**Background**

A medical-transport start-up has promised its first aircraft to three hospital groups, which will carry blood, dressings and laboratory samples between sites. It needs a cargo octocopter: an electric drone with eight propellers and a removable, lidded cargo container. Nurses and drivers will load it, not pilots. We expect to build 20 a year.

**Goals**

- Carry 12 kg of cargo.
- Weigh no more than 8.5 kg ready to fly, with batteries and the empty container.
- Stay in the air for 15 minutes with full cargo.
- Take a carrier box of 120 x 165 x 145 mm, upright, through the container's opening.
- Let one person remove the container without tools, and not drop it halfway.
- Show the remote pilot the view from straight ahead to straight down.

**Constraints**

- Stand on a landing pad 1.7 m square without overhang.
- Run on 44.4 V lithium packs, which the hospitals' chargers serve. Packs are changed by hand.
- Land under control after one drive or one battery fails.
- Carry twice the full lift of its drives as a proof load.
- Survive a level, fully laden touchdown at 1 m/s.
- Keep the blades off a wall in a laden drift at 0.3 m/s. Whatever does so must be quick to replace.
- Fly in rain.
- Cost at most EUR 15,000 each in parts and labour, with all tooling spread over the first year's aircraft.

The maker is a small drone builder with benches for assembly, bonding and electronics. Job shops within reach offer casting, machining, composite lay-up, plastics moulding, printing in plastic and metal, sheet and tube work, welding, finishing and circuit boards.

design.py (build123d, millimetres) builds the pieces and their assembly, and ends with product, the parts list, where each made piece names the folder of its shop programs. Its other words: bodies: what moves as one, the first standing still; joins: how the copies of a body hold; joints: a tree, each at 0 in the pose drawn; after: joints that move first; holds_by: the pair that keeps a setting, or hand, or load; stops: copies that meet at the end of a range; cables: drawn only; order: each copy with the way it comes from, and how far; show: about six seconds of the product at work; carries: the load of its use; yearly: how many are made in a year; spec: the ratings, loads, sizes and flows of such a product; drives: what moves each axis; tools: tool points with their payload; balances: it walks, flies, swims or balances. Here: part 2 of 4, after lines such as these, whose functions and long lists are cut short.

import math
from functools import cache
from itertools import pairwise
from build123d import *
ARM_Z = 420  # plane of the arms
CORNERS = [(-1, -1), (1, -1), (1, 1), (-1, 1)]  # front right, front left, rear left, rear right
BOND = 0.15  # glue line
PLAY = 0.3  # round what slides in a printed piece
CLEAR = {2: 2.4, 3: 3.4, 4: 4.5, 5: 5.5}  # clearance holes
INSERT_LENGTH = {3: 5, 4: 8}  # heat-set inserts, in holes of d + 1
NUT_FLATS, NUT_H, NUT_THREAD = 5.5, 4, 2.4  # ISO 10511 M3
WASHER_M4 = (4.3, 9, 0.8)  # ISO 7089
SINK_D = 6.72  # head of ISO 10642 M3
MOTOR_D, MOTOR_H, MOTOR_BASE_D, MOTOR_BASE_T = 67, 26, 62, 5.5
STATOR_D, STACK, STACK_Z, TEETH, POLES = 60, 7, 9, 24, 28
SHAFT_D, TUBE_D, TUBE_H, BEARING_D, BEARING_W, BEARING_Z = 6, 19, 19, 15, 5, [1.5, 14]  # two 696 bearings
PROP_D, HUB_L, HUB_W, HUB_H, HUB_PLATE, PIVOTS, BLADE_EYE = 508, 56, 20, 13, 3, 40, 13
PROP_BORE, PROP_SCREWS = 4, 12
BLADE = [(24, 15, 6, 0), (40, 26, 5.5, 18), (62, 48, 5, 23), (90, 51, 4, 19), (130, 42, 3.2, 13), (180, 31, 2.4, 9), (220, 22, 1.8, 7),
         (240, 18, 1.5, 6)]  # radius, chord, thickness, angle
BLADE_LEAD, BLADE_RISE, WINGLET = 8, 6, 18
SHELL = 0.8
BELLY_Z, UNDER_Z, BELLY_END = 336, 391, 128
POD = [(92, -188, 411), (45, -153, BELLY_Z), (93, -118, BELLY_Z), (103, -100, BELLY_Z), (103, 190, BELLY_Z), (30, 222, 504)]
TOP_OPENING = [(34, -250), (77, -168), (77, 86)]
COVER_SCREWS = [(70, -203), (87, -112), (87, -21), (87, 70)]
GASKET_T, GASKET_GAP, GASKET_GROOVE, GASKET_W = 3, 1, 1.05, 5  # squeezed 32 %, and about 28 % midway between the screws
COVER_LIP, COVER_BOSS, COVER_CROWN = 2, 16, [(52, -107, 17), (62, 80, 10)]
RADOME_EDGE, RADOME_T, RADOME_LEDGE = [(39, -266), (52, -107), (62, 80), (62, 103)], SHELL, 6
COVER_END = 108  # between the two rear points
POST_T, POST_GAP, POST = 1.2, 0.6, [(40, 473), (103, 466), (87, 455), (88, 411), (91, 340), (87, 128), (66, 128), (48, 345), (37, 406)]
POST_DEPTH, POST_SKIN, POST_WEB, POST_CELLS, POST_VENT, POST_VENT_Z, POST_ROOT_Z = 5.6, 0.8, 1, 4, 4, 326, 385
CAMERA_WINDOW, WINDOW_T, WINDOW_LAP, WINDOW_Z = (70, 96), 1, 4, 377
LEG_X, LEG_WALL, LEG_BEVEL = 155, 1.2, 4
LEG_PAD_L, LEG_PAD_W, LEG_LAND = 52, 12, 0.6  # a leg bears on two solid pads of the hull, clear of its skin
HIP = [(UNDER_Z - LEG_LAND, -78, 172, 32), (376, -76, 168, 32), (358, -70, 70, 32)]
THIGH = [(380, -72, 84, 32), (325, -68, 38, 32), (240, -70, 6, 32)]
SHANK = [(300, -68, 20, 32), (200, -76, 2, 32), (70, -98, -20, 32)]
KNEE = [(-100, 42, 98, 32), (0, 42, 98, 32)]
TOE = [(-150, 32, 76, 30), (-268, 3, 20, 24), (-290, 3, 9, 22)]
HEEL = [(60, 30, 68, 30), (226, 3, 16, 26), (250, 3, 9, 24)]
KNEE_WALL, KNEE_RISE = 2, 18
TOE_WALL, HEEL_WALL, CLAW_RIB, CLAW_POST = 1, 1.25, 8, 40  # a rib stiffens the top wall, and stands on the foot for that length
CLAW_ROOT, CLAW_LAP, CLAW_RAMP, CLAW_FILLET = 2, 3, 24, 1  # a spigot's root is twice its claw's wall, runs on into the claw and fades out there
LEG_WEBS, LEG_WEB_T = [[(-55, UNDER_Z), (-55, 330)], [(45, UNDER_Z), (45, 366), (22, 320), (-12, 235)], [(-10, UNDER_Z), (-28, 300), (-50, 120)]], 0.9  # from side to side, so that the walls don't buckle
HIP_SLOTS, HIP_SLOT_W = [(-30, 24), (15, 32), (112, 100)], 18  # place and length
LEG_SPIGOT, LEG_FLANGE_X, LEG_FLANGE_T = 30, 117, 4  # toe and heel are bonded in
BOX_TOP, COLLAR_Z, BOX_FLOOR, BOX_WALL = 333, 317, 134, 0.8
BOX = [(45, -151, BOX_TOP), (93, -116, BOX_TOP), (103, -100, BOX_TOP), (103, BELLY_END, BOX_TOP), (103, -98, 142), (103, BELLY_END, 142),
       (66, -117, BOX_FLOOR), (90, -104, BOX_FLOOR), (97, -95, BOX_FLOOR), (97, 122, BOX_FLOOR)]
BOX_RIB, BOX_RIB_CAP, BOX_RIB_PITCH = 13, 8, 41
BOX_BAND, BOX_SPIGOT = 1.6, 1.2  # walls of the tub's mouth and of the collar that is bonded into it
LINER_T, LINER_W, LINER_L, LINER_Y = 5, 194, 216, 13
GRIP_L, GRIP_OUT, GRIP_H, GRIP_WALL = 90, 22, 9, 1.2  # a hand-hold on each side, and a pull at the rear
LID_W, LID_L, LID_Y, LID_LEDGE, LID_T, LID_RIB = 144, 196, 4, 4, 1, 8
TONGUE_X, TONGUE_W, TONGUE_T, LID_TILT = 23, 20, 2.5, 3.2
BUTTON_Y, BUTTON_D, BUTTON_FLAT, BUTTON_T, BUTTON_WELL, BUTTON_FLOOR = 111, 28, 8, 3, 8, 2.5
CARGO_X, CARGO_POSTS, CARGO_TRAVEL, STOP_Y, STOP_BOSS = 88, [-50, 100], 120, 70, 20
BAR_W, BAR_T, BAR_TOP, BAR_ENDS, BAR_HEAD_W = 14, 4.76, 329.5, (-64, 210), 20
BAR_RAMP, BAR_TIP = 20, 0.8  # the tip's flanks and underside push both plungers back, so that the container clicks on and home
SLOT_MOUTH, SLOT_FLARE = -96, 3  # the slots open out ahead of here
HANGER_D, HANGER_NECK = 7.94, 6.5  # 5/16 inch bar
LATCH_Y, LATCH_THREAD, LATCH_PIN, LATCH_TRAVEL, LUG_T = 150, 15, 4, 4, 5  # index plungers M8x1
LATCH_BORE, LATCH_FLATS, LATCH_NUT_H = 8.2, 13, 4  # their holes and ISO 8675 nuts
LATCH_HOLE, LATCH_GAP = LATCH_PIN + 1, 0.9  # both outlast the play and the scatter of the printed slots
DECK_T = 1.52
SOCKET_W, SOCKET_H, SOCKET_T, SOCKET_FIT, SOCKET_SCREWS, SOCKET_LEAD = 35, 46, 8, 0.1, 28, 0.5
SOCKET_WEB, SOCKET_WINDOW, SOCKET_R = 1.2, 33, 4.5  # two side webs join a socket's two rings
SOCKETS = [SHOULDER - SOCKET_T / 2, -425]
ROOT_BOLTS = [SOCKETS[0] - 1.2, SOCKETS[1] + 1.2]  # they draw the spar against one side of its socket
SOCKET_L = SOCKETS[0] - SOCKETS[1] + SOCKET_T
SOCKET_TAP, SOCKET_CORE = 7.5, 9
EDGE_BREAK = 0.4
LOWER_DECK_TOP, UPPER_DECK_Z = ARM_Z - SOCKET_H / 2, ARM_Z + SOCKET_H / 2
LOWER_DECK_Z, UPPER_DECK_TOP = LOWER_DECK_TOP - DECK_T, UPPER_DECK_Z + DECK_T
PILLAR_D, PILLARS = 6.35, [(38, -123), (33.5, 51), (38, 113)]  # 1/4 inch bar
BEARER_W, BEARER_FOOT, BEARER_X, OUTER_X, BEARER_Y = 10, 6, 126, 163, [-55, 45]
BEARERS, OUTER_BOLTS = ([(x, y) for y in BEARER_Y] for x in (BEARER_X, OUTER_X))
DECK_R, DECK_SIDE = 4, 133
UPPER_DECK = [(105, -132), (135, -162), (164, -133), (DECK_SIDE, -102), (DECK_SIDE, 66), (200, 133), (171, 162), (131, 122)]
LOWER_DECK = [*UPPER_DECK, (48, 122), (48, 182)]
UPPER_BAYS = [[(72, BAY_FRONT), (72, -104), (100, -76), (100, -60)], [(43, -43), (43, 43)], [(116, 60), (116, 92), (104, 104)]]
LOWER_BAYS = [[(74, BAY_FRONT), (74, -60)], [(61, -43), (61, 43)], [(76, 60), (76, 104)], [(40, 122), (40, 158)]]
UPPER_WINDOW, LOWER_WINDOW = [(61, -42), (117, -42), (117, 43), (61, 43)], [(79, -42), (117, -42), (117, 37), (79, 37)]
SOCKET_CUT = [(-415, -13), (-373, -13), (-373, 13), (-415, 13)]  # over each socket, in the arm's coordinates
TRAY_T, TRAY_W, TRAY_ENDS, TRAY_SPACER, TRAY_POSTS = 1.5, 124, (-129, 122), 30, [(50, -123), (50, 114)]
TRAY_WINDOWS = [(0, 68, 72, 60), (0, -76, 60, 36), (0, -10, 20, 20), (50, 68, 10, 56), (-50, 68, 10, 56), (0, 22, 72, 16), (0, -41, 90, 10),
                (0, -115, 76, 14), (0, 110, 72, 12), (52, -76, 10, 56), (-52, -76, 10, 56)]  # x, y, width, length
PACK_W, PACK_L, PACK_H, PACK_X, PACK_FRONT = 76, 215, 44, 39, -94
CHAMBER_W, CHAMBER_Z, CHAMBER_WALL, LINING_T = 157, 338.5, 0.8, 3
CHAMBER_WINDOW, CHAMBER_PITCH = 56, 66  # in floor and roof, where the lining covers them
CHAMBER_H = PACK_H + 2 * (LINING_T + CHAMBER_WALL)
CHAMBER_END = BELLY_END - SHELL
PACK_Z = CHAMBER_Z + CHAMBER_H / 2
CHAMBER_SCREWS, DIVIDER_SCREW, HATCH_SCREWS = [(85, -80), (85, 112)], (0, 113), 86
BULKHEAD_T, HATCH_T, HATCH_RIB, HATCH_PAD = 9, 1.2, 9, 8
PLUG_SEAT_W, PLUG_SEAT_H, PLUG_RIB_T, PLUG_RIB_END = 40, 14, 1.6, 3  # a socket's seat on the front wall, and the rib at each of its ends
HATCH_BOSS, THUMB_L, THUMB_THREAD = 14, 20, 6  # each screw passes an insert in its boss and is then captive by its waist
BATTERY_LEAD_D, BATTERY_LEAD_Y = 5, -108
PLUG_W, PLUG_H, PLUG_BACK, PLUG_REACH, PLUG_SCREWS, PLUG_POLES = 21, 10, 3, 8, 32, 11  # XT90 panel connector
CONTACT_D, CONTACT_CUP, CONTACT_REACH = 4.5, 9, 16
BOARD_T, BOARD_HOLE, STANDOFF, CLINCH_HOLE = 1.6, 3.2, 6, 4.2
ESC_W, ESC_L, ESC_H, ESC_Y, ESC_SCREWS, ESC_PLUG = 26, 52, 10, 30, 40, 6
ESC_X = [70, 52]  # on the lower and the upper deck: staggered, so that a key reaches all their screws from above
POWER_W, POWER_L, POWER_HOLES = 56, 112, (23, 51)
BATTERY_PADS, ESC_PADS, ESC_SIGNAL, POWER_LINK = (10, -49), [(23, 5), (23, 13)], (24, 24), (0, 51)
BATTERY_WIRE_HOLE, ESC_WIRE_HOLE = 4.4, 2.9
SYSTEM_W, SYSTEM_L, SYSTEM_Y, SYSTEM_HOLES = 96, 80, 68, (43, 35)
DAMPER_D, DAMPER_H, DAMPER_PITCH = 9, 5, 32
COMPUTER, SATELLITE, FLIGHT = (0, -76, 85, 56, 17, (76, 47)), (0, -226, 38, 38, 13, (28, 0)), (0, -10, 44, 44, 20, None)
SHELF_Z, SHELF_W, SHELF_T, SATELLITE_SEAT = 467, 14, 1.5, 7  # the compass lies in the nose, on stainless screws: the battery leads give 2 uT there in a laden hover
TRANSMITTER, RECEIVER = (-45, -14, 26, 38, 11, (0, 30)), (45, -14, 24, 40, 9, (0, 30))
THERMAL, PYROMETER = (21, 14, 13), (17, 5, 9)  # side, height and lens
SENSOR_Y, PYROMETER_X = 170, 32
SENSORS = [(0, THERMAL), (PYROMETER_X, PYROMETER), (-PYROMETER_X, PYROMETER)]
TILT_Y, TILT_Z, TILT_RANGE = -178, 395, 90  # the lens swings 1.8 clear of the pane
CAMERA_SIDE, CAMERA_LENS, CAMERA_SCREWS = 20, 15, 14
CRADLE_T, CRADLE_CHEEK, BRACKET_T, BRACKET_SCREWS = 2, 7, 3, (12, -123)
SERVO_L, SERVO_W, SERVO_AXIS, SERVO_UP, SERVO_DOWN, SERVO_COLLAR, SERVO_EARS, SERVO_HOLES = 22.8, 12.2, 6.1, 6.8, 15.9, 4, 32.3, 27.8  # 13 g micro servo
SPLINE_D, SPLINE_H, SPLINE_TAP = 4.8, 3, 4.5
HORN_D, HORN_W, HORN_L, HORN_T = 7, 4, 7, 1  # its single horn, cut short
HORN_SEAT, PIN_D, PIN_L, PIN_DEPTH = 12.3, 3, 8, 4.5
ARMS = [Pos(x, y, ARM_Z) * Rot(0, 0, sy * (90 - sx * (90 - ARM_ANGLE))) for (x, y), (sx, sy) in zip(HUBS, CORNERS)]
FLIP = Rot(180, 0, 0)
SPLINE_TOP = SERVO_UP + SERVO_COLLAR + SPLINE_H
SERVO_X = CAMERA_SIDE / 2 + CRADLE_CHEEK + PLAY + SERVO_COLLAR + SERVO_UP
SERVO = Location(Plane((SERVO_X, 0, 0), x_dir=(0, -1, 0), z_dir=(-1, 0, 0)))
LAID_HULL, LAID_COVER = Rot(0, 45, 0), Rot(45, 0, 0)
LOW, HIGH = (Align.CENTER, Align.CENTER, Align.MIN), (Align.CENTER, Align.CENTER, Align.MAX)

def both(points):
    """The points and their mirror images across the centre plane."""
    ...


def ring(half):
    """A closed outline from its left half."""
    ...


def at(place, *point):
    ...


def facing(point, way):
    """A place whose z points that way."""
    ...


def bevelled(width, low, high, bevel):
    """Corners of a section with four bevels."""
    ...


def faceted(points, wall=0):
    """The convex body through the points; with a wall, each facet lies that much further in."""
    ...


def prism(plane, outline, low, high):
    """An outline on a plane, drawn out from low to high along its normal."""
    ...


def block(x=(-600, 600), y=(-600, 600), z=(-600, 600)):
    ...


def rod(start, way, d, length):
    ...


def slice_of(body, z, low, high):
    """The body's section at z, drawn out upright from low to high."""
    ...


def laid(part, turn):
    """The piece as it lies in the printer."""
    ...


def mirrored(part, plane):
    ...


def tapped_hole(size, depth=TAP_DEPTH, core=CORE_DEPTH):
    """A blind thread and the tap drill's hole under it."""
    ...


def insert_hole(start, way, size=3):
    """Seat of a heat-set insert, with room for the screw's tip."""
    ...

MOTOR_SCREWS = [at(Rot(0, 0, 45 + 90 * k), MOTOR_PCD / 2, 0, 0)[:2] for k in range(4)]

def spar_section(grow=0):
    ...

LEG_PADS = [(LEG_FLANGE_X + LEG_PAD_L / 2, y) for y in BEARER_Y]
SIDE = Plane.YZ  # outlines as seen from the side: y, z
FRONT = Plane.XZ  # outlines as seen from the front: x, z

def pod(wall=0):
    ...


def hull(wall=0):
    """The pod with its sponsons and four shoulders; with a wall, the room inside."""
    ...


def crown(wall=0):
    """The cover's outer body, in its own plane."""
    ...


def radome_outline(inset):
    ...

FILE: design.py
def make_top_cover():
    base = block(z=(0, 100))
    with BuildPart() as cover:
        add(crown() & base)
        add(block((-RADOME_EDGE[-1][0] - 4, RADOME_EDGE[-1][0] + 4), (COVER_END, 200)), mode=Mode.SUBTRACT)
        # hollow within and behind the land that presses on the gasket
        opening = prism(Plane.XY, ring(TOP_OPENING), -1, 40)
        notch_wall = block((-RADOME_EDGE[-1][0] - 4 - SHELL, RADOME_EDGE[-1][0] + 4 + SHELL), (COVER_END - SHELL, 200))
        ledge = prism(Plane.XY, radome_outline(-2), -1, 40)
        for hollow in (opening, block(y=(TOP_OPENING[-1][1] + GASKET_W + 2, 200)) - notch_wall):
            add([(crown(SHELL) & hollow) - ledge, crown(SHELL + RADOME_T) & hollow], mode=Mode.SUBTRACT)
        add([prism(Plane.XY, radome_outline(0), -1, 40) - crown(RADOME_T), prism(Plane.XY, radome_outline(RADOME_LEDGE), -1, 40) & opening], mode=Mode.SUBTRACT)
        # hollow outside that land too, but for the screws' bosses
        with BuildSketch(mode=Mode.PRIVATE) as land:
            Polygon(*ring(TOP_OPENING), align=None)
            offset(amount=GASKET_W + 2, kind=Kind.ARC)
            with Locations(*both(COVER_SCREWS)):
                Circle(COVER_BOSS / 2)
        add((crown(SHELL) & block(y=(COVER_SCREWS[0][1], TOP_OPENING[-1][1]))) - extrude(land.sketch, amount=40, mode=Mode.PRIVATE), mode=Mode.SUBTRACT)
        with BuildSketch():
            Polygon(*ring(TOP_OPENING), align=None)
            offset(amount=GASKET_W + 0.5, kind=Kind.ARC)
        extrude(amount=GASKET_GROOVE, mode=Mode.SUBTRACT)
        with Locations(*[(x, y, 20) for x, y in both(COVER_SCREWS)]):
            CounterBoreHole(CLEAR[3] / 2, 3.2, 20 - 1.6)
    return laid(cover.part, LAID_COVER)


def make_radome():
    with BuildPart() as radome:  # thin PA12 over the aerials
        add(crown() & prism(Plane.XY, radome_outline(BOND), 0.01, 40))
        add(crown(RADOME_T), mode=Mode.SUBTRACT)
    return radome.part


def make_gasket():
    with BuildPart() as gasket:
        with BuildSketch():
            Polygon(*ring(TOP_OPENING), align=None)
            offset(amount=GASKET_W, kind=Kind.ARC)
            Polygon(*ring(TOP_OPENING), align=None, mode=Mode.SUBTRACT)
        extrude(amount=GASKET_T)
    return gasket.part


def make_camera_window():
    with BuildPart() as window:
        with BuildSketch():
            RectangleRounded(*[size + 2 * WINDOW_LAP for size in CAMERA_WINDOW], 8)
        extrude(amount=WINDOW_T)
    return window.part


@cache
def box(wall=0):
    return faceted(both(BOX), wall)


def box_margin(grow):
    """The container with a margin round it, carried on below its floor."""
    return box(-grow) + slice_of(box(-grow), BOX_FLOOR, 0, BOX_FLOOR)


def post_cells():
    """The room between a post's two skins, parted by webs that fan out with its edges."""
    def sides(z, k):
        inner, outer = (x0 + (x1 - x0) * (z - z0) / (z1 - z0) for (x0, z0), (x1, z1) in (POST[6:8], POST[4:6]))
        pitch = (outer - inner - POST_WEB) / POST_CELLS
        return [(inner + k * pitch + POST_WEB, z), (inner + (k + 1) * pitch, z)]

    with BuildPart() as cells:
        add([prism(FRONT, sides(POST_VENT_Z, k) + sides(POST[5][1] - 1, k)[::-1], 100, 300) for k in range(POST_CELLS)])
        add(block((POST[7][0], sides(POST_VENT_Z, POST_CELLS - 1)[1][0]), (-300, -100), (POST_VENT_Z, POST_VENT_Z + POST_VENT)))
        add(box_margin(POST_GAP + POST_DEPTH - POST_SKIN), mode=Mode.INTERSECT)
        add(box_margin(POST_GAP + POST_SKIN), mode=Mode.SUBTRACT)
    return cells.part


@cache
def post():
    """One of the two raised posts that run down the nose; they stand clear of the container and take none of its weight."""
    chin = [tuple(v) for v in (pod() & block(z=(0, POST_ROOT_Z))).vertices()] + both([(x, y - POST_DEPTH, z) for x, y, z in POD[1:3]])
    with BuildPart() as whole:
        add([pod(-POST_T), faceted(chin, -POST_T), box_margin(POST_GAP + POST_DEPTH)])
        add(prism(FRONT, POST, 100, 300), mode=Mode.INTERSECT)
        add([hull(), box_margin(POST_GAP), block(y=(-104, 600), z=(0, BELLY_Z + 10))], mode=Mode.SUBTRACT)
        add(faceted(both([(x, y, z) for x, y, _ in BOX[:4] for z in (BOX_TOP, BELLY_Z)])), mode=Mode.SUBTRACT)
        add(post_cells(), mode=Mode.SUBTRACT)
    return whole.part


def make_left_post():
    with BuildPart() as lower:  # parted where the hull is, so that the hull opens
        add(post() & block(z=(0, ARM_Z - PLAY)))
    return lower.part


def make_left_post_head():
    with BuildPart() as upper:
        add(post() & block(z=(ARM_Z, 600)))
    return upper.part


def make_right_post():
    return mirrored(make_left_post(), Plane.YZ)


def make_right_post_head():
    return mirrored(make_left_post_head(), Plane.YZ)


# ---- Legs
def level_sections(rows):
    return [(x, y, z) for z, front, rear, width in rows for x, y in bevelled(width, front, rear, LEG_BEVEL)]


def upright_sections(rows):
    return [(x, y, z) for y, low, high, width in rows for x, z in bevelled(width, low, high, LEG_BEVEL)]


def knee_section(inset, y):
    _, low, high, width = KNEE[0]
    return upright_sections([(y, low + inset, high - inset, width - 2 * inset)])


def knee_bore(inset, ends):
    return faceted([corner for y in ends for corner in knee_section(inset, y)])


def make_left_leg():
    bodies = [level_sections(HIP), level_sections(THIGH), level_sections(SHANK), upright_sections(KNEE)]
    side = -HIP[0][3] / 2
    with BuildPart() as leg:
        add([faceted(points) for points in bodies])
        hip, thigh, shank = (faceted(points, LEG_WALL) for points in bodies[:3])
        # the knee's top wall runs on through the shank, whose wall is thicker there
        top = KNEE[0][2]
        add([hip, thigh, shank & block(z=(top + KNEE_RISE, 600)), faceted(bodies[2], KNEE_WALL) & block(z=(top, top + KNEE_RISE + 1))], mode=Mode.SUBTRACT)
        add([knee_bore(LEG_WALL, (KNEE[0][0], KNEE[1][0])), rod((0, KNEE[0][0] / 2, top + 1), (0, 0, -1), 12, 5)], mode=Mode.SUBTRACT)
        for web in LEG_WEBS:
            add(prism(SIDE, [(y - LEG_WEB_T / 2, z) for y, z in web] + [(y + LEG_WEB_T / 2, z) for y, z in reversed(web)], side + 0.5, -side - 0.5) & block(z=(0, HIP[0][0])))
        # two lands, each with a gusseted lug inboard and a boss outboard, that are bolted under the frame
        with BuildSketch(Plane.XY.offset(UNDER_Z)), Locations(*[(x - LEG_X, y) for x, y in LEG_PADS]):
            SlotOverall(LEG_PAD_L, LEG_PAD_W)
        extrude(amount=-1)
        lug, under = LEG_FLANGE_X - LEG_X - 1, UNDER_Z - LEG_FLANGE_T
        gusset = [(lug, UNDER_Z - 1), (-side - 0.5, UNDER_Z - 1), (-side - 0.5, UNDER_Z - 16), (side + 1, UNDER_Z - 34), (lug, under)]  # runs on inside as a rib
        for y in BEARER_Y:
            add(block((lug, side + 1), (y - LEG_PAD_W / 2 - 0.5, y + LEG_PAD_W / 2 + 0.5), (under, UNDER_Z - LEG_LAND)))
            add([prism(FRONT, gusset, -y + offset - 0.7, -y + offset + 0.7) for offset in (0.2 - LEG_PAD_W / 2, LEG_PAD_W / 2 - 0.2)])
            add(rod((OUTER_X - LEG_X, y, UNDER_Z), (0, 0, -1), LEG_PAD_W - 1, INSERT_LENGTH[4] + 4))
            add([rod((BEARER_X - LEG_X, y, UNDER_Z), (0, 0, -1), CLEAR[4], LEG_FLANGE_T), insert_hole((OUTER_X - LEG_X, y, UNDER_Z), (0, 0, -1), 4)], mode=Mode.SUBTRACT)
        with BuildSketch(Plane.XY.offset(UNDER_Z)):  # slots under the hull let the powder out
            for y, length in HIP_SLOTS:
                with Locations((0, y)):
                    SlotOverall(length, HIP_SLOT_W, rotation=90)
        extrude(amount=-3, mode=Mode.SUBTRACT)
        chamfer([edge for face in leg.faces().filter_by(Plane.XZ) if face.center().Z < top for wire in face.inner_wires() for edge in wire.edges()], SOCKET_LEAD)
    return leg.part


def make_right_leg():
    return mirrored(make_left_leg(), Plane.YZ)


def claw(knee, rows, wall):
    """Toe or heel: a hollow leaf spring, with the spigot that is bonded into the knee."""
    points, start, way = upright_sections([knee, *rows]), knee[0], math.copysign(1, knee[0] - rows[0][0])
    inset, tip, lap = LEG_WALL + BOND, start + way * LEG_SPIGOT, start - way * CLAW_LAP
    beyond = faceted(points, wall) & block(y=sorted((start - way * CLAW_RAMP, -way * 600)))
    root, end = inset + wall * CLAW_ROOT, rows[-1][0]
    with BuildPart() as part:
        add([faceted(points), knee_bore(inset, (start, tip))])
        add([faceted(knee_section(root, lap) + [tuple(corner) for corner in beyond.vertices()]), knee_bore(root, (lap, start)),
             faceted(knee_section(root, start) + knee_section(inset + LEG_WEB_T, tip))], mode=Mode.SUBTRACT)
        shoulder = min(part.faces().filter_by(Plane.XZ), key=lambda face: abs(face.center().Y - start))
        fillet(shoulder.inner_wires()[0].edges(), CLAW_FILLET)
        chamfer(part.faces().sort_by(Axis.Y)[-1 if way > 0 else 0].outer_wire().edges(), 0.3)
        web = faceted(points, wall / 2) & block((-LEG_WEB_T / 2, LEG_WEB_T / 2), sorted((lap, end)))
        add(web - (Pos(0, 0, -CLAW_RIB) * faceted(points) & block(y=sorted((start, end + way * CLAW_POST)))))
    return part.part


def make_toe():
    return claw(KNEE[0], TOE, TOE_WALL)


def make_heel():
    return claw(KNEE[1], HEEL, HEEL_WALL)


# ---- Cargo container
RIB_TOP = BOX_FLOOR + BOX_WALL + BOX_RIB
LINER_H = COLLAR_Z - 8 - RIB_TOP - LINER_T
LUG_Z = BAR_TOP - BAR_T - LATCH_GAP - LATCH_THREAD  # the latch's seat
STOP_X, STOP_Z = CARGO_X + BAR_W / 2 + PLAY + LATCH_TRAVEL + LATCH_THREAD, BAR_TOP - BAR_T / 2  # the stop's seat
BAR_HEAD_Y = STOP_Y + LATCH_PIN / 2 + CARGO_TRAVEL
LEDGE_Z, BUTTON_NUT_Z = BOX_TOP - LID_T - 2, BOX_TOP - BUTTON_WELL - BUTTON_FLOOR


def make_cargo_tub():
    with BuildPart() as tub:
        add(box() & block(z=(0, COLLAR_Z)))
        add([box(BOX_BAND), box(BOX_WALL) & block(z=(0, COLLAR_Z - 8))], mode=Mode.SUBTRACT)
        # T-ribs under the floor's liner
        for width, low in ((BOX_WALL, BOX_FLOOR), (BOX_RIB_CAP, RIB_TOP - BOX_WALL)):
            with BuildSketch(Plane.XY.offset(low)), Locations((0, LINER_Y)), GridLocations(0, BOX_RIB_PITCH, 1, 5):
                Rectangle(300, width)
            add(extrude(amount=RIB_TOP - low, mode=Mode.PRIVATE) & box(BOX_WALL / 2))
        add(block((-BOX_WALL / 2, BOX_WALL / 2), z=(BOX_FLOOR, RIB_TOP)) & box(BOX_WALL / 2))
    return tub.part


def grip(length):
    """A hood for the fingers, open below. The wall is at x = 0."""
    half, low = length / 2, COLLAR_Z
    points = lambda z: [(-5, half, BOX_TOP), (-5, half, z), (GRIP_OUT, half - 8, low + GRIP_H), (GRIP_OUT, half - 8, z), (GRIP_OUT - 6, half - 6, BOX_TOP)]
    hood = [(x, side * y, z) for x, y, z in points(low - 5) for side in (1, -1)]
    return (faceted(hood) - faceted(hood, GRIP_WALL)) & block((-BOX_WALL / 2, 600), z=(low, 600))


def make_cargo_collar():
    slot_low, stop, half = BAR_TOP - BAR_T - 2 * PLAY, CARGO_POSTS[1] + HANGER_NECK / 2, BAR_HEAD_W / 2 + PLAY
    # the slot from the side, flared at its mouth
    nose = SLOT_MOUTH - 24
    floor = [(nose, slot_low - SLOT_FLARE), (SLOT_MOUTH, slot_low), (BELLY_END, slot_low)]
    roof = [(BELLY_END, BAR_TOP), (SLOT_MOUTH, BAR_TOP), (nose, BAR_TOP + SLOT_FLARE - 1)]
    with BuildPart() as collar:
        add(box() & block(z=(COLLAR_Z, BOX_TOP)))
        add(slice_of(box(BOX_BAND + BOND), COLLAR_Z - 7, COLLAR_Z - 7, COLLAR_Z))
        add([slice_of(box(BOX_BAND + BOND + BOX_SPIGOT), COLLAR_Z - 7, COLLAR_Z - 7, COLLAR_Z + 2), box(BOX_WALL) & block(z=(COLLAR_Z + 2, 600))], mode=Mode.SUBTRACT)
        add([Pos(BOX[3][0], LINER_Y) * grip(GRIP_L), Pos(-BOX[3][0], LINER_Y) * Rot(0, 0, 180) * grip(GRIP_L), Pos(0, BELLY_END) * Rot(0, 0, 90) * grip(GRIP_L)])
        # the lid's ledge, and the turn button's well, with a socket under it for the nut
        with BuildSketch(Plane.XY.offset(BOX_TOP)), Locations((0, LID_Y)):
            RectangleRounded(LID_W + 4, LID_L + 4, 10)
        extrude(amount=LEDGE_Z - BOX_TOP)
        behind = block(y=(LID_Y + LID_L / 2 + PLAY, BELLY_END - BOX_WALL / 2))
        add(rod((0, BUTTON_Y, BOX_TOP), (0, 0, -1), BUTTON_D + 4, BUTTON_WELL + BUTTON_FLOOR) & behind)
        add(block((-4, 4), (BUTTON_Y - 5, BELLY_END - BOX_WALL / 2), (BUTTON_NUT_Z - NUT_THREAD, BUTTON_NUT_Z)))
        with BuildSketch(Plane.XY.offset(BUTTON_NUT_Z)), Locations((0, BUTTON_Y)):
            RegularPolygon(NUT_FLATS / 2 + BOND, 6, major_radius=False, rotation=90)
        extrude(amount=-NUT_H, mode=Mode.SUBTRACT)
        add([rod((0, BUTTON_Y, BOX_TOP), (0, 0, -1), d, depth) for d, depth in ((BUTTON_D + 1, BUTTON_WELL), (CLEAR[3], BUTTON_WELL + BUTTON_FLOOR))], mode=Mode.SUBTRACT)
        with BuildSketch(Plane.XY.offset(BOX_TOP)), Locations((0, LID_Y)):
            RectangleRounded(LID_W + 2 * PLAY, LID_L + 2 * PLAY, 8 + PLAY)
        extrude(amount=-LID_T, mode=Mode.SUBTRACT)
        with BuildSketch(Plane.XY.offset(BOX_TOP)), Locations((0, LID_Y)):
            RectangleRounded(LID_W - 2 * LID_LEDGE, LID_L - 2 * LID_LEDGE, 4)
        extrude(amount=-5, mode=Mode.SUBTRACT)
        add(block((-BUTTON_D / 2 - 2, BUTTON_D / 2 + 2), (LID_Y, LID_Y + LID_L / 2 + PLAY), (LEDGE_Z, BOX_TOP)), mode=Mode.SUBTRACT)
        # two T-slots: their lips lie on the rails, and their necks end as stops at the rear hangers
        for x in (CARGO_X, -CARGO_X):
            add(prism(SIDE, [*[(y, z - 1.2) for y, z in floor], (BELLY_END, BOX_TOP), (-600, BOX_TOP), (-600, floor[0][1] - 1.2)], x - half - 1.5, x + half + 1.5) & box())
            add(block(sorted((x, 2 * x)), z=(BOX_TOP - 2 * BOX_WALL, BOX_TOP)) & box())  # carries the wall
            add(block(sorted((x + math.copysign(half, x), 2 * x)), (-600, SLOT_MOUTH + 4), (COLLAR_Z, BOX_TOP)) & box())  # fills the corner where the slot runs out
            add(prism(SIDE, [(-600, floor[0][1]), *floor, *roof, (-600, roof[-1][1])], x - half, x + half), mode=Mode.SUBTRACT)
            add(block((x - HANGER_NECK / 2 - 0.5, x + HANGER_NECK / 2 + 0.5), (-600, stop), (slot_low, BOX_TOP)), mode=Mode.SUBTRACT)
        # the latch's lug, between two cheeks that continue the slot's walls and hold its nut against turning
        back, tip, flat = BELLY_END + PLAY, LATCH_Y + 9, LATCH_FLATS / 2 + PLAY
        cheek = [(back, LUG_Z), (tip, LUG_Z), (tip, LUG_Z + LUG_T + LATCH_NUT_H), (LATCH_Y + 2, BAR_TOP), (back + 4, BOX_TOP), (BELLY_END - 0.5, BOX_TOP), (BELLY_END - 0.5, COLLAR_Z), (back, COLLAR_Z)]
        add(block((CARGO_X - half - 1.5, CARGO_X + half + 1.5), (back, tip), (LUG_Z, LUG_Z + LUG_T)))
        for s in (1, -1):
            add(prism(SIDE, cheek, *sorted((CARGO_X + s * half, CARGO_X + s * (half + 1.5)))))
            add(block(sorted((CARGO_X + s * flat, CARGO_X + s * half)), (LATCH_Y - 8, tip), (LUG_Z, LUG_Z + LUG_T + LATCH_NUT_H)))
        add(rod((CARGO_X, LATCH_Y, LUG_Z), (0, 0, 1), LATCH_BORE, LUG_T), mode=Mode.SUBTRACT)
        # the stop's boss, which bears its plunger on both sides of a pocket for the nut
        boss = [(CARGO_X + half, BOX_TOP), (CARGO_X + half, slot_low), (CARGO_X + half - 5, slot_low), (CARGO_X + half, COLLAR_Z), (STOP_X, COLLAR_Z), (STOP_X, BOX_TOP)]
        add(prism(FRONT, boss, -STOP_Y - STOP_BOSS / 2, -STOP_Y + STOP_BOSS / 2))
        add(block((STOP_X - LUG_T - LATCH_NUT_H - PLAY, STOP_X - LUG_T), (STOP_Y - flat, STOP_Y + flat), (STOP_Z - flat / math.cos(math.radians(30)), BOX_TOP)), mode=Mode.SUBTRACT)
        add(rod((STOP_X, STOP_Y, STOP_Z), (-1, 0, 0), LATCH_BORE, STOP_X - CARGO_X - half), mode=Mode.SUBTRACT)
    return collar.part


def make_cargo_lid():
    width, length, button = LID_W - 2 * (LID_LEDGE + PLAY), LID_L - 2 * (LID_LEDGE + PLAY), BUTTON_Y - LID_Y
    cup, under = LID_L / 2 - 20, LEDGE_Z - BOX_TOP - 0.4
    with BuildPart() as lid:
        with BuildSketch():
            RectangleRounded(LID_W, LID_L, 8)
        extrude(amount=-LID_T)
        with BuildSketch(Plane.XY.offset(-LID_T)):  # its skirt and ribs, and the cup of the finger grip
            RectangleRounded(width, length, 4)
            RectangleRounded(width - 2, length - 2, 3, mode=Mode.SUBTRACT)
            with GridLocations(2 * TONGUE_X, 0, 2, 1):
                Rectangle(1.2, length - 1)
            with Locations((0, cup + 8.5), (0, 0)):
                Rectangle(width - 1, 1)
            with Locations((0, cup)):
                Rectangle(2 * TONGUE_X, 18)
        extrude(amount=-LID_RIB)
        with BuildSketch(), Locations((0, cup)):
            RectangleRounded(2 * TONGUE_X - 1.6, 16, 3)
        extrude(amount=-LID_RIB, mode=Mode.SUBTRACT)
        add([block((x - TONGUE_W / 2, x + TONGUE_W / 2), (-LID_L / 2, 1 - length / 2), (under - TONGUE_T, under)) for x in (TONGUE_X, -TONGUE_X)])
        # the step on which the turn button bears
        add(block((-BUTTON_D / 2 - 1, BUTTON_D / 2 + 1), (cup + 8, LID_L / 2), (-BUTTON_WELL - 2, 0)))
        add(rod((0, button, 0), (0, 0, -1), BUTTON_D + 1, BUTTON_WELL + 0.1), mode=Mode.SUBTRACT)
    return lid.part


def make_turn_button():
    """Its round side lies on the lid's step; half a turn brings its flat there."""
    with BuildPart() as button:
        Cylinder(BUTTON_D / 2, BUTTON_T, align=LOW)
        Cylinder(5, BUTTON_WELL, align=LOW)
        Box(4, BUTTON_D - 1, BUTTON_WELL, align=LOW)
        add(block(y=(BUTTON_FLAT, 600)), mode=Mode.SUBTRACT)
        with Locations((0, 0, BUTTON_WELL)):
            CounterBoreHole(CLEAR[3] / 2, 3.8, BUTTON_WELL - BUTTON_T)
    return button.part


def foam(width, length, thickness):
    with BuildPart() as sheet:
        with BuildSketch():
            RectangleRounded(width, length, 1)
        extrude(amount=thickness)
    return sheet.part


def make_floor_liner():
    return foam(LINER_W + 2 * 3, LINER_L, LINER_T)


def make_side_liner():
    return foam(LINER_H, LINER_L, LINER_T)


def make_end_liner():
    return foam(LINER_W, LINER_H, LINER_T)


def make_lid_liner():
    return foam(LID_W - 10, LID_L - 24, LINER_T)


def make_cargo_rail():
    front, tip = BAR_ENDS
    ramp = (BAR_T - BAR_TIP) / math.tan(math.radians(BAR_RAMP))
    with BuildPart() as bar:
        with BuildSketch() as outline:
            head = [(BAR_W / 2, BAR_HEAD_Y), (BAR_HEAD_W / 2, BAR_HEAD_Y), (BAR_HEAD_W / 2, tip - ramp), (BAR_W / 2 - 2, tip)]  # pointed, to find the slot and push the stop aside
            Polygon(*ring([(BAR_W / 2, front), *head]), align=None)
            fillet([corner for corner in outline.vertices() if corner.Y != BAR_HEAD_Y], 2)
            with Locations((0, sum(CARGO_POSTS) / 2)), GridLocations(0, 64, 1, 2):
                SlotOverall(60, 7.5, rotation=90, mode=Mode.SUBTRACT)
        extrude(amount=BAR_T)
        add(prism(SIDE, [(tip - ramp, 0), (tip, 0), (tip, BAR_T - BAR_TIP)], -BAR_HEAD_W, BAR_HEAD_W), mode=Mode.SUBTRACT)
        with Locations((0, LATCH_Y, BAR_T)):
            Hole(LATCH_HOLE / 2)
        with Locations(*[Location((0, y, 0), (180, 0, 0)) for y in CARGO_POSTS]):
            CounterSinkHole(CLEAR[3] / 2, SINK_D / 2, counter_sink_angle=90)
    return bar.part


# ---- Frame
SOCKET_HOLES = [at(arm, x, y, 0)[:2] for arm in ARMS for x in SOCKETS for y in (SOCKET_SCREWS / 2, -SOCKET_SCREWS / 2)]
ESCS = [[(sx * x, sy * ESC_Y) for sx, sy in CORNERS] for x in ESC_X]  # by deck
ESC_HOLES = [[(x, y + end * ESC_SCREWS / 2) for x, y in places for end in (1, -1)] for places in ESCS]
CHAMBER_HOLES = [*both(CHAMBER_SCREWS), DIVIDER_SCREW]
HANGERS = both([(CARGO_X, y) for y in CARGO_POSTS])
SENSOR_HOLES = [(x + end * (side / 2 - 2.5), SENSOR_Y + end * (side / 2 - 2.5)) for x, (side, _, _) in SENSORS for end in (1, -1)]
HANGER_L, HANGER_STEP = LOWER_DECK_Z - BAR_TOP, BELLY_Z + SHELL + 1 - BAR_TOP  # the shoulder stands clear of the belly


def corners_of(x, y):
    return [(sx * x, sy * y) for sx, sy in CORNERS]


def unit_holes(unit):
    x, y, _, _, _, (across, along) = unit
    return sorted({(x + u, y + v) for u, v in corners_of(across / 2, along / 2)})

def rounded_outline(points, radius):
    with BuildSketch() as outline:
        Polygon(*points, align=None)
        fillet(outline.vertices(), radius)
    return outline.sketch


def clinch_holes(level):
    return corners_of(*POWER_HOLES) + ESC_HOLES[level]


def deck(level, outline, bays, window, holes):
    windows = [ring(bay) for bay in bays] + [window, [(-x, y) for x, y in reversed(window)]] + [[at(arm, x, y, 0)[:2] for x, y in SOCKET_CUT] for arm in ARMS]
    with BuildPart() as plate:
        with BuildSketch():
            add(rounded_outline(outline, DECK_R))
            for corners in windows:
                add(rounded_outline(corners, DECK_R), mode=Mode.SUBTRACT)
        extrude(amount=DECK_T)
        shared = [(both(BEARERS), CLEAR[4]), (SOCKET_HOLES + both(PILLARS), CLEAR[3]), (clinch_holes(level), CLINCH_HOLE)]
        for places, d in shared + holes:
            with Locations(*places):
                Hole(d / 2)
    return plate.part


def make_lower_deck():
    sensors = [([(x, SENSOR_Y)], lens + 0.5) for x, (_, _, lens) in SENSORS]
    return deck(0, ring(LOWER_DECK), LOWER_BAYS, LOWER_WINDOW, [(HANGERS, CLEAR[4]), (CHAMBER_HOLES + both([BRACKET_SCREWS]), CLEAR[3]), (SENSOR_HOLES, CLEAR[2]), *sensors])


def make_upper_deck():
    key_holes = corners_of(ESC_X[0], ESC_Y + ESC_SCREWS / 2)
    return deck(1, ring(UPPER_DECK), UPPER_BAYS, UPPER_WINDOW, [(both(TRAY_POSTS), CLEAR[3]), (key_holes, 5)])


def socket_bore():
    return spar_section(SOCKET_FIT)


def socket_pocket():
    return RectangleRounded(SOCKET_W - 2 * SOCKET_WEB, SOCKET_L - 2 * SOCKET_T, SOCKET_R, mode=Mode.PRIVATE)


def make_arm_socket():
    """Two rings round the arm's spar, and two webs that turn the arm's moment into pull and push on the decks."""
    rings = [end * (SOCKET_L - SOCKET_T) / 2 for end in (1, -1)]
    with BuildPart() as socket:
        Box(SOCKET_W, SOCKET_H, SOCKET_L)
        with BuildSketch():
            add(socket_bore())
        extrude(amount=SOCKET_L, both=True, mode=Mode.SUBTRACT)
        ends = socket.faces().sort_by(Axis.Z)
        chamfer(ends[0].inner_wires()[0].edges() + ends[-1].inner_wires()[0].edges(), SOCKET_LEAD)
        with BuildSketch(Plane.XZ):
            add(socket_pocket())
        extrude(amount=SOCKET_H, both=True, mode=Mode.SUBTRACT)
        with Locations(facing((0, 0, 0), (1, 0, 0))):
            Hole(SOCKET_WINDOW / 2)
        with Locations(*[facing((0, 0, x - sum(SOCKETS) / 2), (1, 0, 0)) for x in ROOT_BOLTS]):
            Hole(CLEAR[4] / 2)
        with Locations(*[facing((sx * SOCKET_SCREWS / 2, sy * SOCKET_H / 2, z), (0, sy, 0)) for sx, sy in CORNERS for z in rings]):
            add(tapped_hole(3, SOCKET_TAP, SOCKET_CORE), mode=Mode.SUBTRACT)
    return socket.part


def make_deck_pillar():
    with BuildPart() as pillar:
        Cylinder(PILLAR_D / 2, SOCKET_H, align=LOW)
        chamfer(pillar.edges().filter_by(GeomType.CIRCLE), EDGE_BREAK)
        with Locations(Pos(0, 0, SOCKET_H), FLIP):
            add(tapped_hole(3), mode=Mode.SUBTRACT)
    return pillar.part


def make_leg_bearer():
    """A post between the decks, braced to a foot that reaches out over the leg and is clocked by the lower deck's edge."""
    half, inner, outer, bolt = BEARER_W / 2, LEG_FLANGE_X - BEARER_X, LEG_FLANGE_X + LEG_PAD_L - BEARER_X, OUTER_X - BEARER_X
    brace = bolt - WASHER_M4[1] / 2 - 0.5
    outline = [(inner, 0), (outer, 0), (outer, BEARER_FOOT), (brace, BEARER_FOOT), (brace, BEARER_FOOT + 5), (half + 1, SOCKET_H), (-half, SOCKET_H), (-half, 10), (inner, 4)]
    pocket = [(half, 3), (brace - 3, 3), (brace - 3, BEARER_FOOT + 4), (half, SOCKET_H - 4), (half, SOCKET_H - 13), (2 - half, SOCKET_H - 13), (2 - half, 13), (half, 13)]
    with BuildPart() as bearer:
        add([prism(FRONT, outline, -half, half), block((DECK_SIDE + PLAY - BEARER_X, outer), (-half, half), (-DECK_T, 0))])
        add([prism(FRONT, pocket, *sorted((side, side * half))) for side in (1, -1)], mode=Mode.SUBTRACT)
        add([insert_hole((0, 0, 0), (0, 0, 1), 4), insert_hole((0, 0, SOCKET_H), (0, 0, -1), 4), rod((bolt, 0, BEARER_FOOT), (0, 0, -1), CLEAR[4], 2 * BEARER_FOOT)], mode=Mode.SUBTRACT)
    return bearer.part


def make_cargo_hanger():
    with BuildPart() as hanger:
        Cylinder(HANGER_NECK / 2, HANGER_STEP, align=LOW)
        with Locations((0, 0, HANGER_STEP)):
            Cylinder(HANGER_D / 2, HANGER_L - HANGER_STEP, align=LOW)
        ends = hanger.edges().filter_by(GeomType.CIRCLE).sort_by(Axis.Z)
        chamfer([ends[0], ends[-1]], EDGE_BREAK)
        with Locations((0, 0, HANGER_L)):
            add(tapped_hole(4), mode=Mode.SUBTRACT)
        with Locations(FLIP):
            add(tapped_hole(3), mode=Mode.SUBTRACT)
    return hanger.part


SYSTEM_POSTS = [(x, SYSTEM_Y + y) for x, y in corners_of(*SYSTEM_HOLES)]
UNIT_SCREWS = [hole for unit in (COMPUTER, TRANSMITTER, RECEIVER) for hole in unit_holes(unit)]
TRAY_HOLES = both(TRAY_POSTS) + SYSTEM_POSTS + UNIT_SCREWS


def make_avionics_tray():
    front, rear = TRAY_ENDS
    with BuildPart() as tray:
        with BuildSketch():
            add(rounded_outline(ring([(TRAY_W / 2, front), (TRAY_W / 2, rear)]), DECK_R))
            for x, y, width, length in TRAY_WINDOWS:
                with Locations((x, y)):
                    RectangleRounded(width, length, DECK_R, mode=Mode.SUBTRACT)
        extrude(amount=TRAY_T)
        with Locations(*TRAY_HOLES):
            Hole(CLEAR[3] / 2)
    return tray.part


def circuit_board(width, length, holes):
    with BuildPart() as board:
        with BuildSketch():
            RectangleRounded(width, length, 2)
        extrude(amount=BOARD_T)
        with Locations(*corners_of(*holes)):
            Hole(BOARD_HOLE / 2)
    return board.part


def make_power_board():
    with BuildPart() as board:
        add(circuit_board(POWER_W, POWER_L, POWER_HOLES))
        with Locations(*both([BATTERY_PADS])):
            Hole(BATTERY_WIRE_HOLE / 2)
        with Locations(*[place for pad in ESC_PADS for place in corners_of(*pad)]):
            Hole(ESC_WIRE_HOLE / 2)
    return board.part


def make_system_board():
    return circuit_board(SYSTEM_W, SYSTEM_L, SYSTEM_HOLES)


# ---- Battery chamber
BULKHEAD = PACK_FRONT - BULKHEAD_T
PLUG_HOLES = [(x + end * PLUG_SCREWS / 2, BULKHEAD, PACK_Z) for x in (PACK_X, -PACK_X) for end in (1, -1)]


def make_battery_chamber():
    side, top = CHAMBER_W / 2, CHAMBER_Z + CHAMBER_H
    with BuildPart() as chamber:
        add(block((-side, side), (PACK_FRONT - CHAMBER_WALL, CHAMBER_END), (CHAMBER_Z, top)))
        # each socket's seat is ribbed to floor and roof, so that it stands still while a pack is plugged in or drawn out
        half, low, high = PLUG_SEAT_W / 2, PACK_Z - PLUG_SEAT_H / 2, PACK_Z + PLUG_SEAT_H / 2
        rib = [(PACK_FRONT, CHAMBER_Z), (PACK_FRONT - PLUG_RIB_END, CHAMBER_Z), (BULKHEAD, low), (BULKHEAD, high), (PACK_FRONT - PLUG_RIB_END, top), (PACK_FRONT, top)]
        for x in (PACK_X, -PACK_X):
            add(block((x - half, x + half), (BULKHEAD, PACK_FRONT), (low, high)))
            add([prism(SIDE, rib, start, start + PLUG_RIB_T) for start in (x - half, x + half - PLUG_RIB_T)])
        for s in (1, -1):
            bay = sorted((s * CHAMBER_WALL / 2, s * (side - CHAMBER_WALL)))
            add(block(bay, (PACK_FRONT, CHAMBER_END), (CHAMBER_Z + CHAMBER_WALL, top - CHAMBER_WALL)), mode=Mode.SUBTRACT)
            add(block((s * PACK_X - PLUG_W / 2 - PLAY, s * PACK_X + PLUG_W / 2 + PLAY), (BULKHEAD, PACK_FRONT), (PACK_Z - PLUG_H / 2 - PLAY, PACK_Z + PLUG_H / 2 + PLAY)), mode=Mode.SUBTRACT)
            web = sorted((s * side, s * HATCH_SCREWS))
            add([rod((s * HATCH_SCREWS, CHAMBER_END, PACK_Z), (0, -1, 0), 10, 12), block(web, (CHAMBER_END - 12, CHAMBER_END), (PACK_Z - 2, PACK_Z + 2))])
            add(insert_hole((s * HATCH_SCREWS, CHAMBER_END, PACK_Z), (0, -1, 0), 4), mode=Mode.SUBTRACT)
            for x, y in CHAMBER_SCREWS:
                add([rod((s * x, y, LOWER_DECK_Z), (0, 0, -1), 8, 16), prism(FRONT, [(s * side, top), (s * x, top), (s * x, top - 10), (s * side, top - 30)], -y - 2, -y + 2)])
                add(insert_hole((s * x, y, LOWER_DECK_Z), (0, 0, -1)), mode=Mode.SUBTRACT)
        with BuildSketch(Plane.XY.offset(CHAMBER_Z)), Locations((0, PACK_FRONT + PACK_L / 2)), GridLocations(2 * PACK_X, CHAMBER_PITCH, 2, 3):
            RectangleRounded(CHAMBER_WINDOW, CHAMBER_WINDOW, 8)
        extrude(amount=CHAMBER_H, mode=Mode.SUBTRACT)
        add([rod(hole, (0, 1, 0), 2.3, BULKHEAD_T - 1) for hole in PLUG_HOLES], mode=Mode.SUBTRACT)  # blind, so that no tip faces a pack
        # the divider hangs on a screw of its own
        add(rod((*DIVIDER_SCREW, LOWER_DECK_Z), (0, 0, -1), 8, LOWER_DECK_Z - top + CHAMBER_WALL))
        add(insert_hole((*DIVIDER_SCREW, LOWER_DECK_Z), (0, 0, -1)), mode=Mode.SUBTRACT)
        # two ears that hold the battery leads and relieve their solder cups
        for x in (PACK_X, -PACK_X):
            add(block((x - 10, x + 10), (BATTERY_LEAD_Y - 4.5, PACK_FRONT), (top - 1.6, top)))
            add([rod((x + pole * PLUG_POLES / 2, BATTERY_LEAD_Y, top), (0, 0, -1), BATTERY_LEAD_D + PLAY, 2) for pole in (1, -1)], mode=Mode.SUBTRACT)
    return chamber.part


def make_chamber_lining():
    return foam(PACK_W, PACK_L, LINING_T)


def make_battery_hatch():
    with BuildPart() as hatch:
        with BuildSketch():
            RectangleRounded(2 * HATCH_SCREWS + 14, CHAMBER_H, 6)
        extrude(amount=HATCH_T)
        # two ribs, stiff enough to keep the packs on their plugs
        rib = ring([(HATCH_SCREWS + 5, HATCH_T / 2), (HATCH_SCREWS + 5, 3), (PACK_X + 10, HATCH_T + HATCH_RIB)])
        add([prism(Plane.XZ, rib, y - 0.8, y + 0.8) for y in (16, -16)])
        with BuildSketch():  # a lip that enters the hull's opening
            Rectangle(CHAMBER_W - 2 * PLAY, CHAMBER_H - 2 - 2 * PLAY)
            Rectangle(CHAMBER_W - 2 * PLAY - 2, CHAMBER_H - 4 - 2 * PLAY, mode=Mode.SUBTRACT)
        extrude(amount=0.1 - SHELL)
        with GridLocations(2 * HATCH_SCREWS, 0, 2, 1):
            Cylinder(5, HATCH_BOSS, align=LOW)
            Hole(2.5)
    return hatch.part


def make_hatch_pad():
    return foam(PACK_W - 6, PACK_H - 2, HATCH_PAD)


# ---- Camera mount, about its tilt axis: all of it
CRADLE_X = CAMERA_SIDE / 2 + CRADLE_CHEEK
SERVO_MID = SERVO_AXIS - SERVO_L / 2
SERVO_SCREWS = [at(SERVO, SERVO_MID + end * SERVO_HOLES / 2, 0, 0) for end in (1, -1)]


def make_camera_bracket():
    foot, floor = BRACKET_SCREWS[1] - TILT_Y, LOWER_DECK_TOP - TILT_Z
    top = floor + INSERT_LENGTH[3] + 2
    cheeks = [(-CRADLE_X - PLAY - BRACKET_T, BRACKET_T, 6), (SERVO_X - SERVO_UP, SERVO_UP - 2.5, 13)]
    with BuildPart() as bracket:
        add(block((cheeks[0][0], SERVO_X - 2.5), (foot - 5, foot + 5), (floor, top)))
        for x, thickness, front in cheeks:
            add(prism(SIDE, [(-front, -5), (-front + 4, -top), (foot - 20, -top), (foot - 10, floor - 2), (foot - 10, floor + 0.5), (foot, floor + 0.5), (foot, top), (-front + 4, top), (-front, 5)], x, x + thickness))
        with Locations(SERVO * Pos(SERVO_MID, 0, 0)):
            Box(SERVO_L + 0.5, SERVO_W + 0.5, 2 * SERVO_UP + 1, mode=Mode.SUBTRACT)
        add([rod(screw, (-1, 0, 0), 1.7, SERVO_UP) for screw in SERVO_SCREWS], mode=Mode.SUBTRACT)
        add(rod((0, 0, 0), (-1, 0, 0), PIN_D + PLAY, 30), mode=Mode.SUBTRACT)
        add([rod((x, foot, floor), (0, 0, 1), 4, 7) for x, _ in both([BRACKET_SCREWS])], mode=Mode.SUBTRACT)
    return bracket.part


def make_camera_cradle():
    half = CAMERA_SIDE / 2
    with BuildPart() as cradle:
        add(block((-CRADLE_X, CRADLE_X), (-6, half + CRADLE_T), (-half, half)))
        chamfer(cradle.edges().filter_by(Axis.X).group_by(Axis.Y)[0], 4)
        add(block((-half - 0.2, half + 0.2), (-half, half)), mode=Mode.SUBTRACT)
        with BuildSketch(Plane(SERVO).offset(SPLINE_TOP + HORN_T)):  # keyed on the servo's horn
            Circle(HORN_D / 2 + BOND)
            with Locations((-HORN_L / 2, 0)):
                SlotCenterToCenter(HORN_L, HORN_W + 2 * BOND)
        extrude(amount=-CRADLE_CHEEK, mode=Mode.SUBTRACT)
        add([rod((0, 0, 0), (1, 0, 0), 4.4, HORN_SEAT), rod((-CRADLE_X, 0, 0), (1, 0, 0), CLEAR[2], 2 * CRADLE_X)], mode=Mode.SUBTRACT)
        add(rod((-CRADLE_X, 0, 0), (1, 0, 0), PIN_D + BOND, PIN_DEPTH), mode=Mode.SUBTRACT)
        add([rod((x, 0, 0), (0, 1, 0), d, 20) for x, d in ((0, 5), (CAMERA_SCREWS / 2, CLEAR[2]), (-CAMERA_SCREWS / 2, CLEAR[2]))], mode=Mode.SUBTRACT)
    return cradle.part


# ---- Bought: motor and propeller
def make_motor_base():
    with BuildPart() as base:
        with BuildSketch():
            Circle(MOTOR_BASE_D / 2)
            with PolarLocations(21, 4):
                SlotOverall(20, 11, rotation=90, mode=Mode.SUBTRACT)  # for cooling air and the leads
        extrude(amount=MOTOR_BASE_T)
        Cylinder(TUBE_D / 2, TUBE_H, align=LOW)
        with Locations(*MOTOR_SCREWS):
            Hole(2)
        Hole(BEARING_D / 2 - 1.5)
        add([rod((0, 0, 0), (0, 0, 1), BEARING_D, BEARING_Z[0] + BEARING_W), rod((0, 0, BEARING_Z[1]), (0, 0, 1), BEARING_D, BEARING_W)], mode=Mode.SUBTRACT)
    return base.part


def make_motor_stator():
    with BuildPart() as stator:
        with BuildSketch(Plane.XY.offset(STACK_Z)):
            Circle(STATOR_D / 2)
            Circle(STATOR_D / 2 - 1.5, mode=Mode.SUBTRACT)
            with PolarLocations(STATOR_D / 2, TEETH, 180 / TEETH):
                Rectangle(4, 1.6, mode=Mode.SUBTRACT)
            Circle(STATOR_D / 2 - 10)
            Circle(TUBE_D / 2, mode=Mode.SUBTRACT)
        extrude(amount=STACK)
        with Locations((0, 0, STACK_Z + STACK / 2)), PolarLocations(STATOR_D / 2 - 5.7, TEETH):
            Box(9, 4.6, STACK + 4)  # coils
    return stator.part


def make_motor_bearing():
    with BuildPart() as bearing:
        with BuildSketch():
            Circle(BEARING_D / 2)
            Circle(SHAFT_D / 2 + 0.02, mode=Mode.SUBTRACT)
        extrude(amount=BEARING_W)
    return bearing.part


def make_motor_bell():
    r, skirt, shoulder = MOTOR_D / 2, MOTOR_BASE_T + 1, TUBE_H + 0.1
    with BuildPart() as bell:
        with BuildSketch(Plane.XZ):
            Polygon((0, 0.3), (SHAFT_D / 2 + 1.3, 0.3), (SHAFT_D / 2 + 1.3, BEARING_Z[0] - 0.1), (SHAFT_D / 2, BEARING_Z[0] - 0.1), (SHAFT_D / 2, shoulder),
                    (4.3, shoulder), (4.3, 19.6), (10, 19.6), (12, 23.5), (r - 7, 22), (r - 1.3, 18), (r - 1.3, skirt), (r, skirt), (r, 19), (r - 6, 23.5), (12, 25),
                    (11, MOTOR_H), (PROP_BORE / 2, MOTOR_H), (PROP_BORE / 2, MOTOR_H + 5), (0, MOTOR_H + 5), align=None)
        revolve(axis=Axis.Z)
        with Locations((0, 0, STACK_Z + STACK / 2)), PolarLocations(r - 2.1, POLES):
            Box(2, 5.4, STACK + 1)  # magnets
        with BuildSketch(Plane.XY.offset(20)), PolarLocations(19.5, 6, 30):
            SlotOverall(14, 8, rotation=90)
        extrude(amount=6, mode=Mode.SUBTRACT)
        with Locations((0, 0, MOTOR_H)), GridLocations(PROP_SCREWS, 0, 2, 1):
            Hole(1.5, 6)
    return bell.part


def blade_section(plane, chord, thickness):
    """A cambered section whose leading edge lies at the plane's origin."""
    point = lambda along, up: plane.from_local_coords((-along * chord, up * thickness))
    back = Edge.make_spline([point(0, 0), point(0.08, 0.42), point(0.33, 0.7), point(0.7, 0.45), point(1, 0.06)])
    face = Edge.make_spline([point(1, -0.06), point(0.7, -0.1), point(0.33, -0.28), point(0.08, -0.3), point(0, 0)])
    return Wire([back, Edge.make_line(point(1, 0.06), point(1, -0.06)), face])


def make_anticlockwise_propeller():
    tip, chord, thickness, angle = BLADE[-1]
    lead = lambda r: Vector(r, BLADE_LEAD, BLADE_RISE * min(1, (r - BLADE[0][0]) / 40))
    plane = lambda origin, angle, droop=0: Plane(Pos(origin) * Rot(0, droop, 0) * Rot(angle, 0, 0) * Location(Plane.YZ))
    sections = [blade_section(plane(lead(r), a), c, t) for r, c, t, a in BLADE]
    winglet = [sections[-1], blade_section(plane(lead(tip) + Vector(4, -1, -2), angle, 45), chord - 2, thickness),
               blade_section(plane(Vector(PROP_D / 2 - 1, BLADE_LEAD - 9, BLADE_RISE - WINGLET), 0, 60), 5, 1)]
    with BuildPart() as propeller:
        with BuildSketch():
            SlotOverall(HUB_L, HUB_W)
        extrude(amount=HUB_H / 2, both=True)
        chamfer(propeller.edges().filter_by(Plane.XY), 1)
        # two plates, with a spacer and the blades' eyes between them
        Box(HUB_L, HUB_W, HUB_H - 2 * HUB_PLATE, mode=Mode.SUBTRACT)
        Cylinder(HUB_W / 2 - 1, HUB_H)
        with GridLocations(PIVOTS, 0, 2, 1):
            Cylinder(BLADE_EYE / 2, HUB_H)
            Cylinder(3.5, HUB_H + 3)  # the bolts on which the blades fold
        with BuildSketch(Plane.XY.offset(HUB_H / 2)), GridLocations(PIVOTS, 0, 2, 1):
            RegularPolygon(1.25, 6, major_radius=False)
        extrude(amount=2, mode=Mode.SUBTRACT)
        blade = Solid.make_loft(sections).fuse(Solid.make_loft(winglet, ruled=True))
        add([blade, blade.rotate(Axis.Z, 180)])
        Hole(PROP_BORE / 2 + 0.02)
        with GridLocations(PROP_SCREWS, 0, 2, 1):
            Hole(1.6)
    return propeller.part


def make_clockwise_propeller():
    return mirrored(make_anticlockwise_propeller(), Plane.XZ)


# ---- Bought: electrics
POLES_X = (-PLUG_POLES / 2, PLUG_POLES / 2)


def make_battery_pack():
    with BuildPart() as pack:
        Box(PACK_W, PACK_L, PACK_H)
        fillet(pack.edges().filter_by(Axis.Y), 4)
        with Locations((0, -PACK_L / 2, 0)):
            Box(PLUG_W + 0.2, 2 * PLUG_REACH + 2, PLUG_H + 0.2, mode=Mode.SUBTRACT)  # its half of the XT90 connector
        with Locations((0, PACK_L / 2, 0)):  # a recessed handle, by which it is drawn out
            Box(44, 24, 30, mode=Mode.SUBTRACT)
            Box(44, 3, 6, align=(Align.CENTER, Align.MAX, Align.CENTER))
        add([rod((x, -PACK_L / 2, 0), (0, 1, 0), CONTACT_D, CONTACT_REACH + 1) for x in POLES_X], mode=Mode.SUBTRACT)
    return pack.part


def make_battery_socket():
    with BuildPart() as socket:
        add(block((-PLUG_W / 2, PLUG_W / 2), (-PLUG_BACK, BULKHEAD_T + PLUG_REACH), (-PLUG_H / 2, PLUG_H / 2)))
        with BuildSketch(Plane.XZ):
            SlotCenterToCenter(PLUG_SCREWS, PLUG_H - 1)
            with GridLocations(PLUG_SCREWS, 0, 2, 1):
                Circle(1.6, mode=Mode.SUBTRACT)
        extrude(amount=2)
        add([rod((x, -PLUG_BACK, 0), (0, 1, 0), CONTACT_D, 30) for x in POLES_X], mode=Mode.SUBTRACT)
    return socket.part


def make_socket_contact():
    with BuildPart() as contact:
        add(rod((0, -CONTACT_CUP, 0), (0, 1, 0), CONTACT_D, CONTACT_CUP + BULKHEAD_T + CONTACT_REACH))
        chamfer(contact.edges().sort_by(Axis.Y)[-1], 0.6)
    return contact.part


def make_speed_controller():
    with BuildPart() as controller:
        Box(ESC_W, ESC_L, ESC_H, align=LOW)
        fillet(controller.edges().filter_by(Axis.Y), 1.5)
        with Locations((0, 0, ESC_H)), GridLocations(2.6, 0, 3, 1):
            Box(1.4, ESC_L - 8, 4, mode=Mode.SUBTRACT)  # cooling grooves
        with BuildSketch(Plane.XZ.offset(-ESC_L / 2)):  # the motor's keyed three-pole plug, in its socket
            with Locations((0, ESC_H / 2)):
                SlotOverall(16, 7)
        extrude(amount=-ESC_PLUG)
        with Locations((0, 0, ESC_H)), GridLocations(0, ESC_SCREWS, 1, 2):
            CounterBoreHole(1.6, 3.1, 2)
    return controller.part


def boxed_unit(unit):
    x, y, width, length, height, screws = unit
    with BuildPart() as case:
        with BuildSketch():
            RectangleRounded(width, length, 3)
        extrude(amount=height)
        chamfer(case.edges().group_by(Axis.Z)[-1], 1)
        if screws:
            add([rod((u - x, v - y, 0), (0, 0, 1), 3, 6) for u, v in unit_holes(unit)], mode=Mode.SUBTRACT)
    return case.part


def make_computer():
    with BuildPart() as computer:
        add(boxed_unit(COMPUTER))
        with Locations((0, 0, COMPUTER[4])), GridLocations(5, 0, 13, 1):
            Box(3, COMPUTER[3] - 12, 8, mode=Mode.SUBTRACT)  # heat sink
    return computer.part


def make_satellite_receiver():
    *case, height, (across, _) = SATELLITE
    with BuildPart() as receiver:
        add(boxed_unit((*case, height, None)))
        with Locations((0, 0, height)), GridLocations(across, 0, 2, 1):
            CounterBoreHole(1.6, 3.1, height - SATELLITE_SEAT)
    return receiver.part


def make_flight_controller():
    return boxed_unit(FLIGHT)


def make_video_transmitter():
    return boxed_unit(TRANSMITTER)


def make_control_receiver():
    return boxed_unit(RECEIVER)


def make_damper():
    with BuildPart() as damper:
        Cylinder(DAMPER_D / 2, DAMPER_H, align=LOW)
    return damper.part


def sensor(side, height, lens):
    with BuildPart() as body:
        Box(side, side, height, align=LOW)
        Cylinder(lens / 2, LOWER_DECK_TOP - UNDER_Z, align=HIGH)
        add([rod((end * (side / 2 - 2.5), end * (side / 2 - 2.5), 0), (0, 0, 1), 2, 4.5) for end in (1, -1)], mode=Mode.SUBTRACT)
    return body.part


def make_thermal_imager():
    return sensor(*THERMAL)


def make_pyrometer():
    return sensor(*PYROMETER)


def make_camera():
    half = CAMERA_SIDE / 2
    with BuildPart() as camera:
        add([block((-half, half), (-4, half), (-half, half)), rod((0, 0, 0), (0, -1, 0), 14, CAMERA_LENS)])
        add([rod((x, half, 0), (0, -1, 0), 2, 4.5) for x in (CAMERA_SCREWS / 2, -CAMERA_SCREWS / 2)], mode=Mode.SUBTRACT)
    return camera.part


def make_servo_case():
    with BuildPart() as case:
        with Locations((SERVO_MID, 0, -SERVO_DOWN)):
            Box(SERVO_L, SERVO_W, SERVO_UP + SERVO_DOWN, align=LOW)
        with BuildSketch(), Locations((SERVO_MID, 0)):
            RectangleRounded(SERVO_EARS, SERVO_W, 1)
            with GridLocations(SERVO_HOLES, 0, 2, 1):
                Circle(1.15, mode=Mode.SUBTRACT)
        extrude(amount=2.5)
        Cylinder(5.8, SERVO_UP + SERVO_COLLAR, align=LOW)
        with Locations((0, 0, SERVO_UP + SERVO_COLLAR)):
            Hole(SPLINE_D / 2 + 0.05, 6)
    return case.part
